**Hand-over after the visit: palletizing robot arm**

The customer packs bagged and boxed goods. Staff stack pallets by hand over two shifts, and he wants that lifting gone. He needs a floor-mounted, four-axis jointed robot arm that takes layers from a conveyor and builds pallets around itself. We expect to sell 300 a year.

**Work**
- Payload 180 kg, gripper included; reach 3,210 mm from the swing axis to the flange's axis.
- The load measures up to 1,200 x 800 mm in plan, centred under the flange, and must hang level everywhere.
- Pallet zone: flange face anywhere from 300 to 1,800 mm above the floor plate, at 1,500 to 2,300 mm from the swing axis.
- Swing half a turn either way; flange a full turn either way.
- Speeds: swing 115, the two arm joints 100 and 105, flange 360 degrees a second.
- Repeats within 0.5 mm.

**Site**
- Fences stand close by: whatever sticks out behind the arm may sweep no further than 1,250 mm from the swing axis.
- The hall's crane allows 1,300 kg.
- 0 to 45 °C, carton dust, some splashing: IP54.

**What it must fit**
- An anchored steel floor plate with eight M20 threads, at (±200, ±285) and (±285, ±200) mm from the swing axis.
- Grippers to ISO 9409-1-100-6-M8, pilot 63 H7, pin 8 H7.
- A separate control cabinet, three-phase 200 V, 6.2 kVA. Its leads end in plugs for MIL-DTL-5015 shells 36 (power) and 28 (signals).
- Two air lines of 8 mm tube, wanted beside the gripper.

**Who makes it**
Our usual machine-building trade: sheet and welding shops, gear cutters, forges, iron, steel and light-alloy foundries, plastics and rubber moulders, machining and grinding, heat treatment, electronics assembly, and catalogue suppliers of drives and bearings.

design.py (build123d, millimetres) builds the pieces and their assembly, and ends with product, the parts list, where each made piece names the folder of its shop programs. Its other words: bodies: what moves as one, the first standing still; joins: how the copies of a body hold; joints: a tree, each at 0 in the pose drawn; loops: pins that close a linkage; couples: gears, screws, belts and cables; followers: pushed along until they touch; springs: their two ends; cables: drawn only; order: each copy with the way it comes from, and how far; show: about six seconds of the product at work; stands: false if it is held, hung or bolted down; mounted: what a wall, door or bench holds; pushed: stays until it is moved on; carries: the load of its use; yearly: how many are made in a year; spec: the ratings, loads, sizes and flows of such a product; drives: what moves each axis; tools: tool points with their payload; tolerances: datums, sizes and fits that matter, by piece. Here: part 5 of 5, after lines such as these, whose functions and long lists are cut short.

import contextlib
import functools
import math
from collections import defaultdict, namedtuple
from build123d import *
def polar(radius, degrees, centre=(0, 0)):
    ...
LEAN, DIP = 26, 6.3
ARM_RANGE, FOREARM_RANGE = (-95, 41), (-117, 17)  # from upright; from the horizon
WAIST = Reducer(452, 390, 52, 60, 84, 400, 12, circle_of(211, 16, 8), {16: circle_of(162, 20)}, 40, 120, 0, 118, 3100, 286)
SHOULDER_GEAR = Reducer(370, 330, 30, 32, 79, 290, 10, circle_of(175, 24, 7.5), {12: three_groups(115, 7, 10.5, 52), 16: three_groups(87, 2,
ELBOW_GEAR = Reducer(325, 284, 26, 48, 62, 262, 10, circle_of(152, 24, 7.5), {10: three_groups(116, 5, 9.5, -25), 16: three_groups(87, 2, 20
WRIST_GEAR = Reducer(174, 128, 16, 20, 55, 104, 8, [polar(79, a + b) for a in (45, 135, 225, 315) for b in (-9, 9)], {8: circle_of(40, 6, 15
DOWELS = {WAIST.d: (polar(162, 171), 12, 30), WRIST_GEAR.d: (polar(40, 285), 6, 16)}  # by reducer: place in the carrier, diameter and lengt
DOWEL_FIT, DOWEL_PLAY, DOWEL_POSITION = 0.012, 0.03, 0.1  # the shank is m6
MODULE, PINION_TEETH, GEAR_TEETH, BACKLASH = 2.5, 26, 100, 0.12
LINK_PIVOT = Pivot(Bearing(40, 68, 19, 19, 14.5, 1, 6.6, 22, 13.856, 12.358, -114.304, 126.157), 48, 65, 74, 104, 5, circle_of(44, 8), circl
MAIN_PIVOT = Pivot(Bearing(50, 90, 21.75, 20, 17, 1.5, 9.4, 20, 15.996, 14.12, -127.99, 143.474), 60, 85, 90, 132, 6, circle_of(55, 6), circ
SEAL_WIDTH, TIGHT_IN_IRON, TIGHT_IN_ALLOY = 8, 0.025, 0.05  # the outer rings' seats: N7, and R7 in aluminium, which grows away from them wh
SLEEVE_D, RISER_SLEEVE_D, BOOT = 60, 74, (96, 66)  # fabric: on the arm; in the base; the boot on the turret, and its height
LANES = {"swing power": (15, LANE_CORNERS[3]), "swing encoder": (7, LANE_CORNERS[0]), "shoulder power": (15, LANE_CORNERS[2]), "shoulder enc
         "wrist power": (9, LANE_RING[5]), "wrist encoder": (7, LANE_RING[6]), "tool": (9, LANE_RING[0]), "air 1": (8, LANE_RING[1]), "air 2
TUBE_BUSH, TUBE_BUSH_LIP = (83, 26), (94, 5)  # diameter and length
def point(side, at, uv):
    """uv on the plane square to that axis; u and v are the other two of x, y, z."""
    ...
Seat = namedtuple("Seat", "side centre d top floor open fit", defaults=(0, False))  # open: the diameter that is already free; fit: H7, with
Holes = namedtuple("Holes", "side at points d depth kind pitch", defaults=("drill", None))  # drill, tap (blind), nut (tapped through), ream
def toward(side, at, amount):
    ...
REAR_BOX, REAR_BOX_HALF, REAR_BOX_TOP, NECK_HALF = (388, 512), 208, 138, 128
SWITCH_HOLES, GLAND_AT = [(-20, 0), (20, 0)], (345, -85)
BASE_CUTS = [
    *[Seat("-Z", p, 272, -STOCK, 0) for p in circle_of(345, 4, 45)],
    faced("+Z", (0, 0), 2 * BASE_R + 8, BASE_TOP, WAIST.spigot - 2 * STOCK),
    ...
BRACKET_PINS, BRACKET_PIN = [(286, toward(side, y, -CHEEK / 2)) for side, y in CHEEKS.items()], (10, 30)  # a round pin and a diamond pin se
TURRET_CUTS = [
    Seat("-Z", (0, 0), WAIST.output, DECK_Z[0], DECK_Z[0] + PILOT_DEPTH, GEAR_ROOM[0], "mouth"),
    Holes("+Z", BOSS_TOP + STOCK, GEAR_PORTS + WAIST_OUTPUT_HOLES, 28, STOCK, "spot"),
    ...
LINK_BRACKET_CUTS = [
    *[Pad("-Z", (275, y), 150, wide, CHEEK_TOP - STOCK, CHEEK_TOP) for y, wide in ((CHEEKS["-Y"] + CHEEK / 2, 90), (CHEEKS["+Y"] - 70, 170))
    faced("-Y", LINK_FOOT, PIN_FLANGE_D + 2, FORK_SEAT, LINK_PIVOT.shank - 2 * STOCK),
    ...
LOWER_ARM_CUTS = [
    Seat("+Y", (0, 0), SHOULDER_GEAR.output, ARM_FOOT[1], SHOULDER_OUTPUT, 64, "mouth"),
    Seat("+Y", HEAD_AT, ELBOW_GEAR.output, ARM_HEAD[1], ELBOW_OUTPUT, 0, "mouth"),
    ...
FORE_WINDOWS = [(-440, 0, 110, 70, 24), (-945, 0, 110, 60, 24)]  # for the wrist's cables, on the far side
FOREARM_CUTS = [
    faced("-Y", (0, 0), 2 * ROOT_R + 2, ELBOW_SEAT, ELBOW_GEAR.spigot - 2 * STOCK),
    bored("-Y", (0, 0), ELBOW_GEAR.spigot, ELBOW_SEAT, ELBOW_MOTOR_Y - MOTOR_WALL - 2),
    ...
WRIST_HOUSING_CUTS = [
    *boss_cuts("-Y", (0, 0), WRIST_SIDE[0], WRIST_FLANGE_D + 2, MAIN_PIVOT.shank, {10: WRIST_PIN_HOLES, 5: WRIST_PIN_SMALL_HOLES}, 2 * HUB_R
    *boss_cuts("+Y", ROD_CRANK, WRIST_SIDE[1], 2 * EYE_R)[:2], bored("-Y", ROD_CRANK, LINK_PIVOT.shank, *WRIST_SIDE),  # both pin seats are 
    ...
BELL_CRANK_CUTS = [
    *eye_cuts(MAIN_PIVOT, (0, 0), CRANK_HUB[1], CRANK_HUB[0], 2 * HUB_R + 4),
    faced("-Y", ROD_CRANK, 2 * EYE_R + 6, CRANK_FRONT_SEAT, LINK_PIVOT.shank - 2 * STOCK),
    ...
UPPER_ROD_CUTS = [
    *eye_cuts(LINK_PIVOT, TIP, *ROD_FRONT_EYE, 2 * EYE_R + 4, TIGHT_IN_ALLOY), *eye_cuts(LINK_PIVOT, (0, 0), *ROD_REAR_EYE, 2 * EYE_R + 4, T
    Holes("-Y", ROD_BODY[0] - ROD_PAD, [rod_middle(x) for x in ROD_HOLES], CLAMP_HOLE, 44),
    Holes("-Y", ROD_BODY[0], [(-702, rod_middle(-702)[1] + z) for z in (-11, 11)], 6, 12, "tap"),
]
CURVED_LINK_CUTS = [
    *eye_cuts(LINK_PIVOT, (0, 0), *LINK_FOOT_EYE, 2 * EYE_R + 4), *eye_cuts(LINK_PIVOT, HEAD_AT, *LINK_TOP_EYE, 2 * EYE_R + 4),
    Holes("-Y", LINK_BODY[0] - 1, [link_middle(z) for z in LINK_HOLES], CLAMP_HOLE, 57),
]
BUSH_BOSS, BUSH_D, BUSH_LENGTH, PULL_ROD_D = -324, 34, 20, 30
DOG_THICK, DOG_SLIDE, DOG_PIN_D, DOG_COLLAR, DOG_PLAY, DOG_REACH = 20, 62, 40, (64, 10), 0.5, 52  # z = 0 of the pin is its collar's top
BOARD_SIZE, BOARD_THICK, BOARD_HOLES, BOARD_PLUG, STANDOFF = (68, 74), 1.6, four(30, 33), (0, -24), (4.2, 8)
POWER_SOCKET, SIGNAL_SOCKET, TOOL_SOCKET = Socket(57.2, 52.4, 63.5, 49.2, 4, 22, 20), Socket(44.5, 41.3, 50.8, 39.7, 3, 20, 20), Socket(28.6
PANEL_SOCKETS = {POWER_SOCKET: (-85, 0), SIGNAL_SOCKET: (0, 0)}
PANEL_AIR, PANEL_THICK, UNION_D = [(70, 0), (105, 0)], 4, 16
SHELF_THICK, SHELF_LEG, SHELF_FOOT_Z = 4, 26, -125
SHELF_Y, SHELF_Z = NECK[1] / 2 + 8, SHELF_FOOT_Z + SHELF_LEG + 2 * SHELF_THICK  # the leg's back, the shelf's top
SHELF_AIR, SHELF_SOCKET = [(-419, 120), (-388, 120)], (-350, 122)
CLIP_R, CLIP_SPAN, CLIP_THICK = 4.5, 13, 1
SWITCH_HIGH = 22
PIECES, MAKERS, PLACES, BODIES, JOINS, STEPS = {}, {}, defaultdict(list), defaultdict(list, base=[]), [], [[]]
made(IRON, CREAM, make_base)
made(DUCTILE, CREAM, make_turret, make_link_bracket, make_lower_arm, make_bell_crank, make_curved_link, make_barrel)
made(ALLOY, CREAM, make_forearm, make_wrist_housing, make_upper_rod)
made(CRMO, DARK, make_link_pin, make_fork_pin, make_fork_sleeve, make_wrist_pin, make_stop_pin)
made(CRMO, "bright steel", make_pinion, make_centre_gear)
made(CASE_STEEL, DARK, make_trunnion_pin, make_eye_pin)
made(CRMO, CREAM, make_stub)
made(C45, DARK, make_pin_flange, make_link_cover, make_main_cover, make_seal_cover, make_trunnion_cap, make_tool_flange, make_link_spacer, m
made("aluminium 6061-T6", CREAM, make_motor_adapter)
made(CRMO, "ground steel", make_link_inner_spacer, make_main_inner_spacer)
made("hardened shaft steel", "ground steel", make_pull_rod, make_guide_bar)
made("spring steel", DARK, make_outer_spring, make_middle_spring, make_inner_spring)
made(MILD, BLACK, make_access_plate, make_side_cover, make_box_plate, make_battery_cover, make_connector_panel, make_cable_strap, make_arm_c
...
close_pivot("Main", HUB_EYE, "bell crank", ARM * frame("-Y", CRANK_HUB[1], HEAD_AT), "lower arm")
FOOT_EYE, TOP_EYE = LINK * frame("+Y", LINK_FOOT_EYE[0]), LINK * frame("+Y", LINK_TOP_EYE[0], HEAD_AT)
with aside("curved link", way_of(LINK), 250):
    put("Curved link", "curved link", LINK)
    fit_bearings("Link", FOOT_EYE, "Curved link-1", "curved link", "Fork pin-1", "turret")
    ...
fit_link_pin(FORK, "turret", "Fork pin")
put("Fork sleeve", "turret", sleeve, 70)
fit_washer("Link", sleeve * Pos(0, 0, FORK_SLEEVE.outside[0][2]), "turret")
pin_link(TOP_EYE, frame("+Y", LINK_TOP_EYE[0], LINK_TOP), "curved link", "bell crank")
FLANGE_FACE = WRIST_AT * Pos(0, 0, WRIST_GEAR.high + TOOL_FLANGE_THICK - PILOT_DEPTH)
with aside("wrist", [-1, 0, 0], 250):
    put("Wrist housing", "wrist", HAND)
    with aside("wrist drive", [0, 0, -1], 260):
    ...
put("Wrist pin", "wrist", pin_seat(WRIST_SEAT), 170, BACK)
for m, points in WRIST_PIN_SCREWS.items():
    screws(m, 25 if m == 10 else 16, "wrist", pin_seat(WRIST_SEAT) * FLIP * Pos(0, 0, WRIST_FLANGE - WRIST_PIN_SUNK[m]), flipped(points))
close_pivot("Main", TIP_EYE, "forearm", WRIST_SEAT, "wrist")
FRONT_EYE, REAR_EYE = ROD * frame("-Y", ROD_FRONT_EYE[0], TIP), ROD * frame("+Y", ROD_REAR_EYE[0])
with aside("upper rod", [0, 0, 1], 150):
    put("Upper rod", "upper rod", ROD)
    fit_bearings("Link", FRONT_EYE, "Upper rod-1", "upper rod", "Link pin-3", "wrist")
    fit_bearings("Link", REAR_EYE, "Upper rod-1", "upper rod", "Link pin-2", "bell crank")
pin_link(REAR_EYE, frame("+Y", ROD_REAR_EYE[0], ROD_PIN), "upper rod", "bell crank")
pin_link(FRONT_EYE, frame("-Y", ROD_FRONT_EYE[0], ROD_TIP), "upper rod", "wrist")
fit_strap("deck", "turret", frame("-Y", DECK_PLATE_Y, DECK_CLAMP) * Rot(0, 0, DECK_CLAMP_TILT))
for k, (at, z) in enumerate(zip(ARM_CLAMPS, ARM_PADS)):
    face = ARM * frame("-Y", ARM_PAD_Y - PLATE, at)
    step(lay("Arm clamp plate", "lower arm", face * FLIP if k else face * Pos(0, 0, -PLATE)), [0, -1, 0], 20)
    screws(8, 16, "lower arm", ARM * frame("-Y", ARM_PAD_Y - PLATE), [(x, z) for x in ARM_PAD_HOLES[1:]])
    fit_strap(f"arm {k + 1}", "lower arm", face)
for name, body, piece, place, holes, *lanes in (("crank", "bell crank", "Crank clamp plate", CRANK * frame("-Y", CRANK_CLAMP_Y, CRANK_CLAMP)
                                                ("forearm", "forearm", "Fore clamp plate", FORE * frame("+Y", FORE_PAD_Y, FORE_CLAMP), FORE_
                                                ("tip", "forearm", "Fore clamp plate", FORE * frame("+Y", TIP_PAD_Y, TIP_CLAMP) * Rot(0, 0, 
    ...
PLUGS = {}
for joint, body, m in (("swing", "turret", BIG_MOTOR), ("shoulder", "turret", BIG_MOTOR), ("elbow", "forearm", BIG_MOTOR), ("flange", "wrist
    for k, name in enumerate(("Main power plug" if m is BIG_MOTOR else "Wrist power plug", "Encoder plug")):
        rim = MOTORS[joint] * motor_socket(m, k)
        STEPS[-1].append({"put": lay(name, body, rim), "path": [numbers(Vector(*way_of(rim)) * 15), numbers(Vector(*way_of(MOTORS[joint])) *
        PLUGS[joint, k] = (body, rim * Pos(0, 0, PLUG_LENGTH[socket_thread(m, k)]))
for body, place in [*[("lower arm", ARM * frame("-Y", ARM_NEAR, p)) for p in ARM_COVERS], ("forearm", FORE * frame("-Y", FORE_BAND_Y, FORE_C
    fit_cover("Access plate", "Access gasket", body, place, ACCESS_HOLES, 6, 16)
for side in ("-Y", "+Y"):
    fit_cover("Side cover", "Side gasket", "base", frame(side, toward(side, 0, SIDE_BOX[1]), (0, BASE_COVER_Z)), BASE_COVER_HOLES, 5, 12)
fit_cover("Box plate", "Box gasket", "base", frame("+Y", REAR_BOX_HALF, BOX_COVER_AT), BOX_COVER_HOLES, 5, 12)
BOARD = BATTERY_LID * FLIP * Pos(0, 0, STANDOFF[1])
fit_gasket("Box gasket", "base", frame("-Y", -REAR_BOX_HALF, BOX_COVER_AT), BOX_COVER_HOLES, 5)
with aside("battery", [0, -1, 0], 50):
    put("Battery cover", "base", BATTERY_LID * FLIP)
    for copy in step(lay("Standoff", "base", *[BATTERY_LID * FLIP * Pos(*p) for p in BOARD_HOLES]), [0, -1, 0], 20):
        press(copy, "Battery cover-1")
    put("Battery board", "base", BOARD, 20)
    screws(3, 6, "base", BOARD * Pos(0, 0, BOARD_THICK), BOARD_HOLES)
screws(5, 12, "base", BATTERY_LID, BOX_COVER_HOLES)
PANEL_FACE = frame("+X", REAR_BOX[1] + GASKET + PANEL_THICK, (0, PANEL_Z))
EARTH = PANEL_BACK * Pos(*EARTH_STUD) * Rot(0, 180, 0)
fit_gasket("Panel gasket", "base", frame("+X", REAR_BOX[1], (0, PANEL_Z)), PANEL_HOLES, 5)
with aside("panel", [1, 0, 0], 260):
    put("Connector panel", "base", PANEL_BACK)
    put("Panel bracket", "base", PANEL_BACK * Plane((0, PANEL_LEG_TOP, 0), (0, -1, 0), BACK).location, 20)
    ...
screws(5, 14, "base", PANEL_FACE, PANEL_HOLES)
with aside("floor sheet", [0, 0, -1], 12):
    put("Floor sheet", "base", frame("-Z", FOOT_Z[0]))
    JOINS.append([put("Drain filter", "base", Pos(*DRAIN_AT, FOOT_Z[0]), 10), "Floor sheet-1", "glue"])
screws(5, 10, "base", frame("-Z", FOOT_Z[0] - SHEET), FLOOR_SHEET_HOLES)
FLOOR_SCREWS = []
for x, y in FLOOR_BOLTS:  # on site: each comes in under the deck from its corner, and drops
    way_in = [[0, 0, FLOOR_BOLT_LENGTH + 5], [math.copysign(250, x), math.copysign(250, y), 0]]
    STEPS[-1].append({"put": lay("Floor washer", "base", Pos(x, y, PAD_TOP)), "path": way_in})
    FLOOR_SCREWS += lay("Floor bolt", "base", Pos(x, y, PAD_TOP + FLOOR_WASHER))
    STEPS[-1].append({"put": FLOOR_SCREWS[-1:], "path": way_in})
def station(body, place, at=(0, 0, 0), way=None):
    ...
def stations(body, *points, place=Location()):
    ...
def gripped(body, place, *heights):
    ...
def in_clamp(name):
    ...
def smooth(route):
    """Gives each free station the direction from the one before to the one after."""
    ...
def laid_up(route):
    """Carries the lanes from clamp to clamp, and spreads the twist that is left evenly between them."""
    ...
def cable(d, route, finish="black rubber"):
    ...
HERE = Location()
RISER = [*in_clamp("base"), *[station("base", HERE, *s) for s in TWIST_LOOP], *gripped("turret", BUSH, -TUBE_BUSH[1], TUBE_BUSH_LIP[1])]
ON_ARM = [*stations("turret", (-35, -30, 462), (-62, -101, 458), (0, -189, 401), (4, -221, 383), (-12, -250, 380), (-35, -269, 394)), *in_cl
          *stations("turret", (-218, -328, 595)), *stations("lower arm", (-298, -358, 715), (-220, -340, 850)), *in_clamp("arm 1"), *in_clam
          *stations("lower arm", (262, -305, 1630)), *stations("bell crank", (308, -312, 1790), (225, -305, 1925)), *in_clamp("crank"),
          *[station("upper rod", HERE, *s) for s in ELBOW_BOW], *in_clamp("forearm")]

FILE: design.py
IN_FOREARM = [*stations("forearm", (-315, 116, 42), (-378, 112, 4), place=FORE), station("forearm", FORE, (FORE_WINDOWS[0][0], 61, 0), (-1, -1, 0)), station("forearm", FORE, (-560, 8, 0), (-1, 0, 0)),
              station("forearm", FORE, (-830, 0, 0), (-1, 0, 0)), station("forearm", FORE, (FORE_WINDOWS[1][0], 45, 0), (-1, 1, 0)), station("forearm", FORE, (-1050, 90, 0), (-1, 0, 0)), *in_clamp("tip"),
              *stations("forearm", (-1265, 112, -4), place=FORE), *stations("wrist", (-10, 150, -12), place=HAND), *in_clamp("wrist")]
TRUNK = laid_up(smooth(RISER + ON_ARM + IN_FOREARM))
TO_TURRET, TO_DECK, TO_FOREARM = len(RISER), len(RISER) + ON_ARM.index(in_clamp("deck")[1]), len(RISER + ON_ARM)


def lane(name, start, leaves, *rest, finish="black rubber"):
    """One cable: from the panel, in its lane of the trunk up to the station where it leaves, and on."""
    d, (u, v) = LANES[name]
    return cable(d, start + [s._replace(at=s.at + s.side * u + s.way.cross(s.side) * v) for s in TRUNK[:leaves]] + sum(rest, []), finish)


def sleeves(d, first, last):
    """A length of sleeve from each clamp to the next."""
    ends = [first, *[k for k in range(first + 1, last) if (RISER + ON_ARM + IN_FOREARM)[k].side]]
    return [cable(d, TRUNK[a : b + 1], "grey fabric") for a, b in zip(ends[::2], ends[1::2])]


def from_panel(at, depth):
    return [station("base", PANEL_FACE, (*at, -depth), BACK)]


def to_motor(joint, k):
    return [station(*PLUGS[joint, k], way=BACK)]


def power(k):
    return from_panel(polar(14, 90 * k, PANEL_SOCKETS[POWER_SOCKET]), POWER_SOCKET.rear)


def signal(k):
    return from_panel(polar(13, 45 * k, PANEL_SOCKETS[SIGNAL_SOCKET]), SIGNAL_SOCKET.rear)


def in_clip(place, sense):
    return [station("turret", place, (x * sense, CLIP_SPAN, CLIP_R), (sense, 0, 0)) for x in (-8, 8)]


def to_shelf(at, top, rise):
    return [station("wrist", HAND, (at[0] + 70, at[1] + 15, rise), (-1, 0, 0)), station("wrist", HAND, (*at, SHELF_Z + top + 12), BACK), station("wrist", HAND, (*at, SHELF_Z + top), BACK)]


CABLES = [
    lane("swing power", power(0), TO_TURRET, stations("turret", (-48, 2, 436), (-84, 64, 452), (-84, 230, 450), (0, 305, 450), (90, 352, 476), (118, 356, 548)), to_motor("swing", 0)),
    lane("swing encoder", signal(0), TO_TURRET, stations("turret", (44, -12, 446), (116, 40, 468), (132, 120, 470), (124, 244, 484), (15, 305, 494), (-46, 324, 546)), to_motor("swing", 1)),
    lane("shoulder power", power(1), TO_TURRET, stations("turret", (-48, 36, 456), (-92, 130, 510), (-96, 230, 590), (-108, 280, 700)), to_motor("shoulder", 0)),
    lane("shoulder encoder", signal(1), TO_TURRET, stations("turret", (2, 28, 460), (-45, 34, 530), (-104, -40, 536)), in_clip(PEDESTAL_CLIP, 1),
         stations("turret", (-104, -54, 416), (-84, 10, 396), (-92, 220, 392), (-128, 300, 345)), in_clip(CLIP, -1), stations("turret", (-243, 313, 360), (-204, 310, 414), (-128, 300, 510)), to_motor("shoulder", 1)),
    lane("elbow power", power(2), TO_FOREARM, stations("forearm", (-280, 140, 10), (-225, 215, -70), place=FORE), to_motor("elbow", 0)),
    lane("elbow encoder", signal(2), TO_FOREARM, stations("forearm", (-275, 150, 55), (-205, 225, 70), place=FORE), to_motor("elbow", 1)),
    lane("wrist power", power(3), None, stations("wrist", (-232, 152, -20), (-254, 205, -2), (-214, 222, 30), (-194, 168, 41), place=HAND), to_motor("flange", 0)),
    lane("wrist encoder", signal(3), None, stations("wrist", (-265, 165, -5), (-325, 180, 25), (-342, 145, 41), place=HAND), to_motor("flange", 1)),
    lane("tool", signal(4), None, to_shelf(SHELF_SOCKET, TOOL_SOCKET.rear - SHELF_THICK, 5)),
    *[lane(f"air {k + 1}", from_panel(start, 22), None, to_shelf(end, 20, 22 - 10 * k), finish="black plastic") for k, (start, end) in enumerate(zip(PANEL_AIR, SHELF_AIR))],
    lane("switch", signal(5), TO_FOREARM, stations("forearm", (-322, 112, 68), (-372, 100, 92), (-372, 45, 134), (-310, -18, 138), (-240, -58, 140), place=FORE), [station("forearm", FORE_SWITCH, (-42, 0, SWITCH_HIGH / 2), (1, 0, 0))]),
    cable(6, [*signal(6), *stations("base", (400, -60, 70)), station("base", HERE, (*GLAND_AT, REAR_BOX_TOP - 16), (0, 0, 1)), station("base", HERE, (*GLAND_AT, REAR_BOX_TOP + 26), (0, 0, 1)),
              station("base", HERE, (GLAND_AT[0], GLAND_AT[1] - 27, REAR_BOX_TOP + 52), (0, -1, 0)), *stations("base", (340, -148, 150), (310, -170, 70), (220, -285, 80), (190, -328, 140)), station("base", BASE_SWITCH, (-42, 0, SWITCH_HIGH / 2), (1, 0, 0))]),
    cable(6, [*signal(7), *stations("base", (448, -70, 98)), station("base", BOARD, (*BOARD_PLUG, BOARD_THICK + 7), BACK)]),
    cable(5, [*from_panel(PANEL_SOCKETS[POWER_SOCKET], POWER_SOCKET.rear), *stations("base", (-64, -12, -62), (-41, -20, -32), place=PANEL_FACE), station("base", EARTH, (0, -17, 3.2), (0, 1, 0))], "green plastic"),
    cable(RISER_SLEEVE_D, TRUNK[1 : TO_TURRET - 1], "grey fabric"), cable(BOOT[0], gripped("turret", BUSH, TUBE_BUSH_LIP[1], BOOT[1]), "grey fabric"),
    *sleeves(48, TO_TURRET, TO_DECK), *sleeves(SLEEVE_D, TO_DECK, TO_FOREARM),  # drawn in where it passes under the barrel
    *sleeves(44, TO_FOREARM, len(TRUNK)),  # guards the wrist's cables in the forearm's windows
]

WORK = [{"move": {"shoulder": 45, "elbow": 15}, "seconds": 1.1}, {"move": {"shoulder": 25, "elbow": 20}, "seconds": 0.6}, {"move": {"swing": 95, "flange": 180}, "seconds": 1.2},
        {"move": {"shoulder": 85, "elbow": 75}, "seconds": 1.3}, {"move": {"shoulder": 30, "elbow": 25}, "seconds": 0.9}, {"move": {"swing": 0, "shoulder": 0, "elbow": 0, "flange": 0}, "seconds": 1.2}]
REACH_OUT = 66  # the lower arm leans this far forward where the forearm has its whole range and the elbow opens furthest
ACROSS = [0, 1, 0]


def hinge(name, on, moves, place, axis=None, **more):
    return {"name": name, "type": "hinge", "on": on, "moves": moves, "at": spot(place, 0, 0, 0), "axis": axis or way_of(place), **more}


def pilots(cuts):
    """The seats of reducers, motors and outer rings, which are finished to a gauge, and the holes of locating pins. A ring's seat is drawn in the middle of its band."""
    rings = [p.bearing.od - tight for p in (LINK_PIVOT, MAIN_PIVOT) for tight in (TIGHT_IN_IRON, TIGHT_IN_ALLOY)]
    seats = [cut for cut in cuts if isinstance(cut, Seat) and cut.fit in (True, "mouth") and (cut.d > 100 or cut.d in rings)]
    pins = [(cut, p) for cut in cuts if isinstance(cut, Holes) for p in cut.points if p in (DOWELS[WAIST.d][0], *BRACKET_PINS)]
    return ([{"at": numbers(point(cut.side, (cut.top + cut.floor) / 2, cut.centre)), "d": cut.d, "size": "JS7" if cut.d in rings else "H7"} for cut in seats]
            + [{"at": numbers(point(cut.side, toward(cut.side, cut.at, -cut.depth / 2), p)), "d": cut.d, "size": "H7", "position": DOWEL_POSITION} for cut, p in pins])


def geared(rotor, drive, ratio, axis, output=1):
    return {"follows": rotor, "drive": drive, "ratio": ratio, "between": [UNITS[axis][2], UNITS[axis][output]], "unit": True}


if __name__ == "__main__":
    shape = {name: maker() for name, maker in MAKERS.items()}
    assembly = Compound(children=[
        *[place * shape["Base"] for place in PLACES["Base"]],  # Base
        *[place * shape["Turret"] for place in PLACES["Turret"]],  # Turret
        *[place * shape["Link bracket"] for place in PLACES["Link bracket"]],  # Link bracket
        *[place * shape["Lower arm"] for place in PLACES["Lower arm"]],  # Lower arm
        *[place * shape["Bell crank"] for place in PLACES["Bell crank"]],  # Bell crank
        *[place * shape["Curved link"] for place in PLACES["Curved link"]],  # Curved link
        *[place * shape["Barrel"] for place in PLACES["Barrel"]],  # Barrel
        *[place * shape["Forearm"] for place in PLACES["Forearm"]],  # Forearm
        *[place * shape["Wrist housing"] for place in PLACES["Wrist housing"]],  # Wrist housing
        *[place * shape["Upper rod"] for place in PLACES["Upper rod"]],  # Upper rod
        *[place * shape["Link pin"] for place in PLACES["Link pin"]],  # Link pin
        *[place * shape["Fork pin"] for place in PLACES["Fork pin"]],  # Fork pin
        *[place * shape["Fork sleeve"] for place in PLACES["Fork sleeve"]],  # Fork sleeve
        *[place * shape["Wrist pin"] for place in PLACES["Wrist pin"]],  # Wrist pin
        *[place * shape["Stop pin"] for place in PLACES["Stop pin"]],  # Stop pin
        *[place * shape["Pinion"] for place in PLACES["Pinion"]],  # Pinion
        *[place * shape["Centre gear"] for place in PLACES["Centre gear"]],  # Centre gear
        *[place * shape["Trunnion pin"] for place in PLACES["Trunnion pin"]],  # Trunnion pin
        *[place * shape["Eye pin"] for place in PLACES["Eye pin"]],  # Eye pin
        *[place * shape["Stub"] for place in PLACES["Stub"]],  # Stub
        *[place * shape["Pin flange"] for place in PLACES["Pin flange"]],  # Pin flange
        *[place * shape["Link cover"] for place in PLACES["Link cover"]],  # Link cover
        *[place * shape["Main cover"] for place in PLACES["Main cover"]],  # Main cover
        *[place * shape["Seal cover"] for place in PLACES["Seal cover"]],  # Seal cover
        *[place * shape["Trunnion cap"] for place in PLACES["Trunnion cap"]],  # Trunnion cap
        *[place * shape["Tool flange"] for place in PLACES["Tool flange"]],  # Tool flange
        *[place * shape["Link spacer"] for place in PLACES["Link spacer"]],  # Link spacer
        *[place * shape["Main spacer"] for place in PLACES["Main spacer"]],  # Main spacer
        *[place * shape["Link washer"] for place in PLACES["Link washer"]],  # Link washer
        *[place * shape["Main washer"] for place in PLACES["Main washer"]],  # Main washer
        *[place * shape["Pinion washer"] for place in PLACES["Pinion washer"]],  # Pinion washer
        *[place * shape["Stop washer"] for place in PLACES["Stop washer"]],  # Stop washer
        *[place * shape["Switch dog"] for place in PLACES["Switch dog"]],  # Switch dog
        *[place * shape["Cable tube"] for place in PLACES["Cable tube"]],  # Cable tube
        *[place * shape["Bell mouth"] for place in PLACES["Bell mouth"]],  # Bell mouth
        *[place * shape["Spring seat"] for place in PLACES["Spring seat"]],  # Spring seat
        *[place * shape["Motor adapter"] for place in PLACES["Motor adapter"]],  # Motor adapter
        *[place * shape["Link inner spacer"] for place in PLACES["Link inner spacer"]],  # Link inner spacer
        *[place * shape["Main inner spacer"] for place in PLACES["Main inner spacer"]],  # Main inner spacer
        *[place * shape["Pull rod"] for place in PLACES["Pull rod"]],  # Pull rod
        *[place * shape["Guide bar"] for place in PLACES["Guide bar"]],  # Guide bar
        *[place * shape["Outer spring"] for place in PLACES["Outer spring"]],  # Outer spring
        *[place * shape["Middle spring"] for place in PLACES["Middle spring"]],  # Middle spring
        *[place * shape["Inner spring"] for place in PLACES["Inner spring"]],  # Inner spring
        *[place * shape["Access plate"] for place in PLACES["Access plate"]],  # Access plate
        *[place * shape["Side cover"] for place in PLACES["Side cover"]],  # Side cover
        *[place * shape["Box plate"] for place in PLACES["Box plate"]],  # Box plate
        *[place * shape["Battery cover"] for place in PLACES["Battery cover"]],  # Battery cover
        *[place * shape["Connector panel"] for place in PLACES["Connector panel"]],  # Connector panel
        *[place * shape["Cable strap"] for place in PLACES["Cable strap"]],  # Cable strap
        *[place * shape["Arm clamp plate"] for place in PLACES["Arm clamp plate"]],  # Arm clamp plate
        *[place * shape["Crank clamp plate"] for place in PLACES["Crank clamp plate"]],  # Crank clamp plate

        *[place * shape["Fore clamp plate"] for place in PLACES["Fore clamp plate"]],  # Fore clamp plate
        *[place * shape["Panel bracket"] for place in PLACES["Panel bracket"]],  # Panel bracket
        *[place * shape["Deck bracket"] for place in PLACES["Deck bracket"]],  # Deck bracket
        *[place * shape["Wrist bracket"] for place in PLACES["Wrist bracket"]],  # Wrist bracket
        *[place * shape["Stop plate"] for place in PLACES["Stop plate"]],  # Stop plate
        *[place * shape["Stop post"] for place in PLACES["Stop post"]],  # Stop post
        *[place * shape["Elbow dog"] for place in PLACES["Elbow dog"]],  # Elbow dog
        *[place * shape["Zero plate"] for place in PLACES["Zero plate"]],  # Zero plate
        *[place * shape["Keeper"] for place in PLACES["Keeper"]],  # Keeper
        *[place * shape["Floor sheet"] for place in PLACES["Floor sheet"]],  # Floor sheet
        *[place * shape["Link shim"] for place in PLACES["Link shim"]],  # Link shim
        *[place * shape["Main shim"] for place in PLACES["Main shim"]],  # Main shim
        *[place * shape["Barrel lid"] for place in PLACES["Barrel lid"]],  # Barrel lid
        *[place * shape["Yoke"] for place in PLACES["Yoke"]],  # Yoke
        *[place * shape["Rod eye"] for place in PLACES["Rod eye"]],  # Rod eye
        *[place * shape["Swing dog"] for place in PLACES["Swing dog"]],  # Swing dog
        *[place * shape["Access gasket"] for place in PLACES["Access gasket"]],  # Access gasket
        *[place * shape["Side gasket"] for place in PLACES["Side gasket"]],  # Side gasket
        *[place * shape["Box gasket"] for place in PLACES["Box gasket"]],  # Box gasket
        *[place * shape["Panel gasket"] for place in PLACES["Panel gasket"]],  # Panel gasket
        *[place * shape["Stop buffer"] for place in PLACES["Stop buffer"]],  # Stop buffer
        *[place * shape["Clamp liner"] for place in PLACES["Clamp liner"]],  # Clamp liner
        *[place * shape["Tube bush"] for place in PLACES["Tube bush"]],  # Tube bush
        *[place * shape["Spring guide"] for place in PLACES["Spring guide"]],  # Spring guide
        *[place * shape["Spring sleeve"] for place in PLACES["Spring sleeve"]],  # Spring sleeve
        *[place * shape["Battery board"] for place in PLACES["Battery board"]],  # Battery board
        *[place * shape["Floor washer"] for place in PLACES["Floor washer"]],  # Floor washer
        *[place * shape["Pinion screw, thread lock"] for place in PLACES["Pinion screw, thread lock"]],  # Pinion screw, thread lock
        *[place * shape["Floor bolt"] for place in PLACES["Floor bolt"]],  # Floor bolt
        *[place * shape["Rod stud, thread lock"] for place in PLACES["Rod stud, thread lock"]],  # Rod stud, thread lock
        *[place * shape["Standoff"] for place in PLACES["Standoff"]],  # Standoff
        *[place * shape["Gasket sleeve 5"] for place in PLACES["Gasket sleeve 5"]],  # Gasket sleeve 5
        *[place * shape["Gasket sleeve 6"] for place in PLACES["Gasket sleeve 6"]],  # Gasket sleeve 6
        *[place * shape["Earth nut"] for place in PLACES["Earth nut"]],  # Earth nut
        *[place * shape["Earth terminal"] for place in PLACES["Earth terminal"]],  # Earth terminal
        *[place * shape["Pipe plug"] for place in PLACES["Pipe plug"]],  # Pipe plug
        *[place * shape["Cable gland"] for place in PLACES["Cable gland"]],  # Cable gland
        *[place * shape["Cable clip"] for place in PLACES["Cable clip"]],  # Cable clip
        *[place * shape["Drain filter"] for place in PLACES["Drain filter"]],  # Drain filter
        *[place * shape["Grease plug"] for place in PLACES["Grease plug"]],  # Grease plug
        *[place * shape["Hexagon plug"] for place in PLACES["Hexagon plug"]],  # Hexagon plug
        *[place * shape["Rod bush"] for place in PLACES["Rod bush"]],  # Rod bush
        *[place * shape["Needle cup"] for place in PLACES["Needle cup"]],  # Needle cup
        *[place * shape["Needles"] for place in PLACES["Needles"]],  # Needles
        *[place * shape["Power socket"] for place in PLACES["Power socket"]],  # Power socket
        *[place * shape["Signal socket"] for place in PLACES["Signal socket"]],  # Signal socket
        *[place * shape["Tool socket"] for place in PLACES["Tool socket"]],  # Tool socket
        *[place * shape["Tool socket cap"] for place in PLACES["Tool socket cap"]],  # Tool socket cap
        *[place * shape["Air union"] for place in PLACES["Air union"]],  # Air union
        *[place * shape["Union nut"] for place in PLACES["Union nut"]],  # Union nut
        *[place * shape["Zone switch"] for place in PLACES["Zone switch"]],  # Zone switch
        *[place * shape["Link outer ring"] for place in PLACES["Link outer ring"]],  # Link outer ring
        *[place * shape["Link inner ring"] for place in PLACES["Link inner ring"]],  # Link inner ring
        *[place * shape["Link seal"] for place in PLACES["Link seal"]],  # Link seal
        *[place * shape["Main outer ring"] for place in PLACES["Main outer ring"]],  # Main outer ring
        *[place * shape["Main inner ring"] for place in PLACES["Main inner ring"]],  # Main inner ring
        *[place * shape["Main seal"] for place in PLACES["Main seal"]],  # Main seal
        *[place * shape["Main motor case"] for place in PLACES["Main motor case"]],  # Main motor case
        *[place * shape["Main motor stator"] for place in PLACES["Main motor stator"]],  # Main motor stator
        *[place * shape["Main motor rotor"] for place in PLACES["Main motor rotor"]],  # Main motor rotor
        *[place * shape["Main motor bearing"] for place in PLACES["Main motor bearing"]],  # Main motor bearing
        *[place * shape["Main motor brake"] for place in PLACES["Main motor brake"]],  # Main motor brake
        *[place * shape["Main motor encoder"] for place in PLACES["Main motor encoder"]],  # Main motor encoder
        *[place * shape["Main motor O-ring"] for place in PLACES["Main motor O-ring"]],  # Main motor O-ring
        *[place * shape["Main motor key"] for place in PLACES["Main motor key"]],  # Main motor key
        *[place * shape["Wrist motor case"] for place in PLACES["Wrist motor case"]],  # Wrist motor case
        *[place * shape["Wrist motor stator"] for place in PLACES["Wrist motor stator"]],  # Wrist motor stator
        *[place * shape["Wrist motor rotor"] for place in PLACES["Wrist motor rotor"]],  # Wrist motor rotor
        *[place * shape["Wrist motor bearing"] for place in PLACES["Wrist motor bearing"]],  # Wrist motor bearing
        *[place * shape["Wrist motor brake"] for place in PLACES["Wrist motor brake"]],  # Wrist motor brake
        *[place * shape["Wrist motor encoder"] for place in PLACES["Wrist motor encoder"]],  # Wrist motor encoder
        *[place * shape["Wrist motor O-ring"] for place in PLACES["Wrist motor O-ring"]],  # Wrist motor O-ring
        *[place * shape["Wrist motor key"] for place in PLACES["Wrist motor key"]],  # Wrist motor key
        *[place * shape["Main power plug"] for place in PLACES["Main power plug"]],  # Main power plug
        *[place * shape["Wrist power plug"] for place in PLACES["Wrist power plug"]],  # Wrist power plug
        *[place * shape["Encoder plug"] for place in PLACES["Encoder plug"]],  # Encoder plug
        *[place * shape["Swing reducer case"] for place in PLACES["Swing reducer case"]],  # Swing reducer case
        *[place * shape["Swing reducer carrier"] for place in PLACES["Swing reducer carrier"]],  # Swing reducer carrier
        *[place * shape["Swing reducer main bearing"] for place in PLACES["Swing reducer main bearing"]],  # Swing reducer main bearing
        *[place * shape["Swing reducer disc"] for place in PLACES["Swing reducer disc"]],  # Swing reducer disc
        *[place * shape["Swing reducer crank"] for place in PLACES["Swing reducer crank"]],  # Swing reducer crank
        *[place * shape["Swing reducer O-ring"] for place in PLACES["Swing reducer O-ring"]],  # Swing reducer O-ring
        *[place * shape["Swing reducer face O-ring"] for place in PLACES["Swing reducer face O-ring"]],  # Swing reducer face O-ring
        *[place * shape["Swing reducer input"] for place in PLACES["Swing reducer input"]],  # Swing reducer input
        *[place * shape["Swing reducer seal"] for place in PLACES["Swing reducer seal"]],  # Swing reducer seal
        *[place * shape["Shoulder reducer case"] for place in PLACES["Shoulder reducer case"]],  # Shoulder reducer case
        *[place * shape["Shoulder reducer carrier"] for place in PLACES["Shoulder reducer carrier"]],  # Shoulder reducer carrier
        *[place * shape["Shoulder reducer main bearing"] for place in PLACES["Shoulder reducer main bearing"]],  # Shoulder reducer main bearing
        *[place * shape["Shoulder reducer disc"] for place in PLACES["Shoulder reducer disc"]],  # Shoulder reducer disc
        *[place * shape["Shoulder reducer crank"] for place in PLACES["Shoulder reducer crank"]],  # Shoulder reducer crank
        *[place * shape["Shoulder reducer O-ring"] for place in PLACES["Shoulder reducer O-ring"]],  # Shoulder reducer O-ring
        *[place * shape["Shoulder reducer face O-ring"] for place in PLACES["Shoulder reducer face O-ring"]],  # Shoulder reducer face O-ring
        *[place * shape["Shoulder reducer input"] for place in PLACES["Shoulder reducer input"]],  # Shoulder reducer input
        *[place * shape["Elbow reducer case"] for place in PLACES["Elbow reducer case"]],  # Elbow reducer case
        *[place * shape["Elbow reducer carrier"] for place in PLACES["Elbow reducer carrier"]],  # Elbow reducer carrier
        *[place * shape["Elbow reducer main bearing"] for place in PLACES["Elbow reducer main bearing"]],  # Elbow reducer main bearing
        *[place * shape["Elbow reducer disc"] for place in PLACES["Elbow reducer disc"]],  # Elbow reducer disc
        *[place * shape["Elbow reducer crank"] for place in PLACES["Elbow reducer crank"]],  # Elbow reducer crank
        *[place * shape["Elbow reducer O-ring"] for place in PLACES["Elbow reducer O-ring"]],  # Elbow reducer O-ring
        *[place * shape["Elbow reducer face O-ring"] for place in PLACES["Elbow reducer face O-ring"]],  # Elbow reducer face O-ring
        *[place * shape["Elbow reducer input"] for place in PLACES["Elbow reducer input"]],  # Elbow reducer input
        *[place * shape["Wrist reducer case"] for place in PLACES["Wrist reducer case"]],  # Wrist reducer case
        *[place * shape["Wrist reducer carrier"] for place in PLACES["Wrist reducer carrier"]],  # Wrist reducer carrier
        *[place * shape["Wrist reducer main bearing"] for place in PLACES["Wrist reducer main bearing"]],  # Wrist reducer main bearing
        *[place * shape["Wrist reducer disc"] for place in PLACES["Wrist reducer disc"]],  # Wrist reducer disc
        *[place * shape["Wrist reducer crank"] for place in PLACES["Wrist reducer crank"]],  # Wrist reducer crank
        *[place * shape["Wrist reducer O-ring"] for place in PLACES["Wrist reducer O-ring"]],  # Wrist reducer O-ring
        *[place * shape["Wrist reducer face O-ring"] for place in PLACES["Wrist reducer face O-ring"]],  # Wrist reducer face O-ring
        *[place * shape["Wrist reducer input"] for place in PLACES["Wrist reducer input"]],  # Wrist reducer input
        *[place * shape["Screw M10x35"] for place in PLACES["Screw M10x35"]],  # Screw M10x35
        *[place * shape["Screw M5x35"] for place in PLACES["Screw M5x35"]],  # Screw M5x35
        *[place * shape["Swing dowel"] for place in PLACES["Swing dowel"]],  # Swing dowel
        *[place * shape["Painted screw M12x45"] for place in PLACES["Painted screw M12x45"]],  # Painted screw M12x45
        *[place * shape["Screw M8x25"] for place in PLACES["Screw M8x25"]],  # Screw M8x25
        *[place * shape["Screw M12x40"] for place in PLACES["Screw M12x40"]],  # Screw M12x40
        *[place * shape["Screw M8x35"] for place in PLACES["Screw M8x35"]],  # Screw M8x35
        *[place * shape["Screw M16x35, thread lock"] for place in PLACES["Screw M16x35, thread lock"]],  # Screw M16x35, thread lock
        *[place * shape["Painted screw M16x110"] for place in PLACES["Painted screw M16x110"]],  # Painted screw M16x110
        *[place * shape["Screw M16x90"] for place in PLACES["Screw M16x90"]],  # Screw M16x90
        *[place * shape["Screw M12x35, thread lock"] for place in PLACES["Screw M12x35, thread lock"]],  # Screw M12x35, thread lock
        *[place * shape["Screw M8x16, thread lock"] for place in PLACES["Screw M8x16, thread lock"]],  # Screw M8x16, thread lock
        *[place * shape["Screw M10x50"] for place in PLACES["Screw M10x50"]],  # Screw M10x50
        *[place * shape["Screw M8x20, thread lock"] for place in PLACES["Screw M8x20, thread lock"]],  # Screw M8x20, thread lock
        *[place * shape["Painted screw M12x50"] for place in PLACES["Painted screw M12x50"]],  # Painted screw M12x50
        *[place * shape["Painted screw M16x55"] for place in PLACES["Painted screw M16x55"]],  # Painted screw M16x55
        *[place * shape["Painted screw M10x40"] for place in PLACES["Painted screw M10x40"]],  # Painted screw M10x40
        *[place * shape["Screw M16x55"] for place in PLACES["Screw M16x55"]],  # Screw M16x55
        *[place * shape["Screw M4x16"] for place in PLACES["Screw M4x16"]],  # Screw M4x16
        *[place * shape["Screw M6x20"] for place in PLACES["Screw M6x20"]],  # Screw M6x20
        *[place * shape["Screw M8x65"] for place in PLACES["Screw M8x65"]],  # Screw M8x65
        *[place * shape["Screw M6x10, thread lock"] for place in PLACES["Screw M6x10, thread lock"]],  # Screw M6x10, thread lock
        *[place * shape["Screw M6x16, thread lock"] for place in PLACES["Screw M6x16, thread lock"]],  # Screw M6x16, thread lock
        *[place * shape["Bracket round pin"] for place in PLACES["Bracket round pin"]],  # Bracket round pin
        *[place * shape["Bracket diamond pin"] for place in PLACES["Bracket diamond pin"]],  # Bracket diamond pin
        *[place * shape["Painted screw M12x40"] for place in PLACES["Painted screw M12x40"]],  # Painted screw M12x40
        *[place * shape["Painted screw M10x50"] for place in PLACES["Painted screw M10x50"]],  # Painted screw M10x50
        *[place * shape["Painted screw M10x45"] for place in PLACES["Painted screw M10x45"]],  # Painted screw M10x45
        *[place * shape["Screw M5x12, thread lock"] for place in PLACES["Screw M5x12, thread lock"]],  # Screw M5x12, thread lock
        *[place * shape["Painted screw M10x30, thread lock"] for place in PLACES["Painted screw M10x30, thread lock"]],  # Painted screw M10x30, thread lock
        *[place * shape["Screw M5x14, thread lock"] for place in PLACES["Screw M5x14, thread lock"]],  # Screw M5x14, thread lock
        *[place * shape["Wrist dowel"] for place in PLACES["Wrist dowel"]],  # Wrist dowel
        *[place * shape["Screw M8x30"] for place in PLACES["Screw M8x30"]],  # Screw M8x30
        *[place * shape["Painted screw M8x40"] for place in PLACES["Painted screw M8x40"]],  # Painted screw M8x40
        *[place * shape["Screw M3x6, thread lock"] for place in PLACES["Screw M3x6, thread lock"]],  # Screw M3x6, thread lock
        *[place * shape["Screw M10x25, thread lock"] for place in PLACES["Screw M10x25, thread lock"]],  # Screw M10x25, thread lock
        *[place * shape["Screw M5x16"] for place in PLACES["Screw M5x16"]],  # Screw M5x16
        *[place * shape["Screw M5x8, thread lock"] for place in PLACES["Screw M5x8, thread lock"]],  # Screw M5x8, thread lock
        *[place * shape["Screw M5x10, thread lock"] for place in PLACES["Screw M5x10, thread lock"]],  # Screw M5x10, thread lock
        *[place * shape["Screw M4x8, thread lock"] for place in PLACES["Screw M4x8, thread lock"]],  # Screw M4x8, thread lock
        *[place * shape["Screw M3x8, thread lock"] for place in PLACES["Screw M3x8, thread lock"]],  # Screw M3x8, thread lock
    ])

product = {
    "name": "Palletizing robot, four axes, 180 kg",
    "yearly": 300,

    "pieces": PIECES,
    "bodies": dict(BODIES),
    "joins": JOINS,
    "joints": [
        hinge("swing", "base", "turret", SWING_AT, range=[-180, 180]),
        # The controller keeps the lower arm within ARM_RANGE of upright and the forearm within FOREARM_RANGE of the horizon, and the angle between the two within 38 to 173.
        # Each range is given at one place of the other joint
        hinge("shoulder", "turret", "lower arm", SHOULDER_AT, range=[LEAN - ARM_RANGE[1], LEAN - ARM_RANGE[0]], after={"elbow": 10}),
        hinge("elbow", "lower arm", "forearm", ELBOW_AT, ACROSS, range=[round(a + DIP + LEAN + REACH_OUT, 1) for a in FOREARM_RANGE], after={"shoulder": LEAN + REACH_OUT}),
        hinge("wrist", "forearm", "wrist", TIP_EYE),
        hinge("flange", "wrist", "flange", WRIST_AT, range=[-360, 360]),
        hinge("bell crank", "lower arm", "bell crank", HUB_EYE, ACROSS),
        hinge("curved link", "turret", "curved link", FOOT_EYE),
        hinge("upper rod", "bell crank", "upper rod", REAR_EYE),
        hinge("barrel", "turret", "barrel", BARREL, ACROSS),
        {"name": "pull rod", "type": "slide", "on": "barrel", "moves": "pull rod", "at": spot(BARREL, BUSH_BOSS, 0, 0), "axis": way_of(BARREL, (-1, 0, 0)), "range": [-19, 175]},
        {"name": "stop pin", "type": "slide", "on": "turret", "moves": "stop pin", "at": spot(DOG_PIN, 0, 0, DOG_THICK / 2), "axis": [1, 0, 0], "range": [-2 * DOG_SLIDE, 0]},
        hinge("centre gear", "turret", "centre gear", SWING_AT),
        *[hinge(f"{joint} rotor", on, f"{joint} rotor", MOTORS[joint]) for joint, on in (("swing", "turret"), ("shoulder", "turret"), ("elbow", "forearm"), ("flange", "wrist"))],
    ],
    "followers": [{"joint": "stop pin", "between": ["Stop buffer-1", "Stop post-1"], "pushed": True}],
    "loops": [
        {"between": ["curved link", "bell crank"], "at": spot(TOP_EYE, 0, 0, 0), "axis": ACROSS},
        {"between": ["upper rod", "wrist"], "at": spot(FRONT_EYE, 0, 0, 0), "axis": ACROSS},
        {"between": ["pull rod", "lower arm"], "at": spot(PULL, 0, 0, 0), "axis": ACROSS},
    ],
    "couples": [
        geared("centre gear", "swing", WAIST.ratio, "Swing"),
        {"follows": "swing rotor", "drive": "centre gear", "ratio": -GEAR_TEETH / PINION_TEETH, "between": ["Pinion-1", "Centre gear-1"]},
        geared("shoulder rotor", "shoulder", -SHOULDER_GEAR.ratio, "Shoulder"),
        geared("elbow rotor", "elbow", -ELBOW_GEAR.ratio, "Elbow"),
        geared("flange rotor", "flange", -WRIST_GEAR.ratio, "Wrist"),
    ],
    # The shoulder's drive holds what the balancer leaves; the linkage takes the wrist's moment into the turret.
    "drives": [
        {"joint": "swing", "by": UNITS["swing"], "rated": 3100, "peak": 7800, "speed": 115, "brake": True},
        {"joint": "shoulder", "by": UNITS["shoulder"], "rated": 4400, "peak": 11000, "speed": 100, "brake": True},
        {"joint": "elbow", "by": UNITS["elbow"], "rated": 4400, "peak": 11000, "speed": 105, "brake": True},
        {"joint": "flange", "by": UNITS["flange"], "rated": 220, "peak": 660, "speed": 360, "brake": True},
    ],
    "tools": [{"on": "Tool flange-1", "at": spot(FLANGE_FACE, 0, 0, 0), "payload_kg": 180}],
    "springs": SPRINGS,
    # The cabinet (3 x 200 V, 6.2 kVA) holds the fuses, the drives, the two-channel stop circuit and its contactors; a stop takes power from drives and brakes.
    # Power socket: 200 V from drives 1 to 3 (37 A rated, 110 A for a second; cables of 15: 4 x 6 mm2 + brake pair) and drive 4 (8 A, 25 A; cable of 9: 4 x 1.5 mm2 + brake pair); brakes 24 V, 1 A each.
    # Earth: the fourth core of each power cable earths its motor and the link that carries it; the panel has a stud of its own, the base a tapped boss for the site's lead.
    # Signal socket: 5 V, 0.3 A and data for each of four encoders (cables of 7); 24 V, 2 A and eight signals for the tool (9); 24 V for the two zone switches (5 and 6).
    # Battery board: 3.6 V, 0.2 mA, spliced behind the signal socket into a spare pair of each encoder cable. Two air tubes of 8, 6 bar, run from the panel to the wrist.
    "cables": CABLES,
    "order": STEPS[0],
    "show": WORK,
    "stands": False,
    "mounted": ["Base-1", *FLOOR_SCREWS],
    "tolerances": {name: {"general": "ISO 2768-mK", "features": pilots(cuts)} for name, cuts in (("Base", BASE_CUTS), ("Turret", TURRET_CUTS), ("Lower arm", LOWER_ARM_CUTS), ("Forearm", FOREARM_CUTS), ("Wrist housing", WRIST_HOUSING_CUTS),
                                                                                                   ("Link bracket", LINK_BRACKET_CUTS), ("Bell crank", BELL_CRANK_CUTS), ("Curved link", CURVED_LINK_CUTS), ("Upper rod", UPPER_ROD_CUTS))},
    "carries": [{"on": ["Tool flange-1"], "newtons": 1770}],
    # The 6200 are the cabinet's volt-amperes; the floor sheet is bedded in sealant, and the cable room drains through a filter
    "spec": {"grams": 1150000, "volts": 200, "watts": 6200, "ip": 54, "mates": [["Tool flange-1", "PCD 100"]]},
}
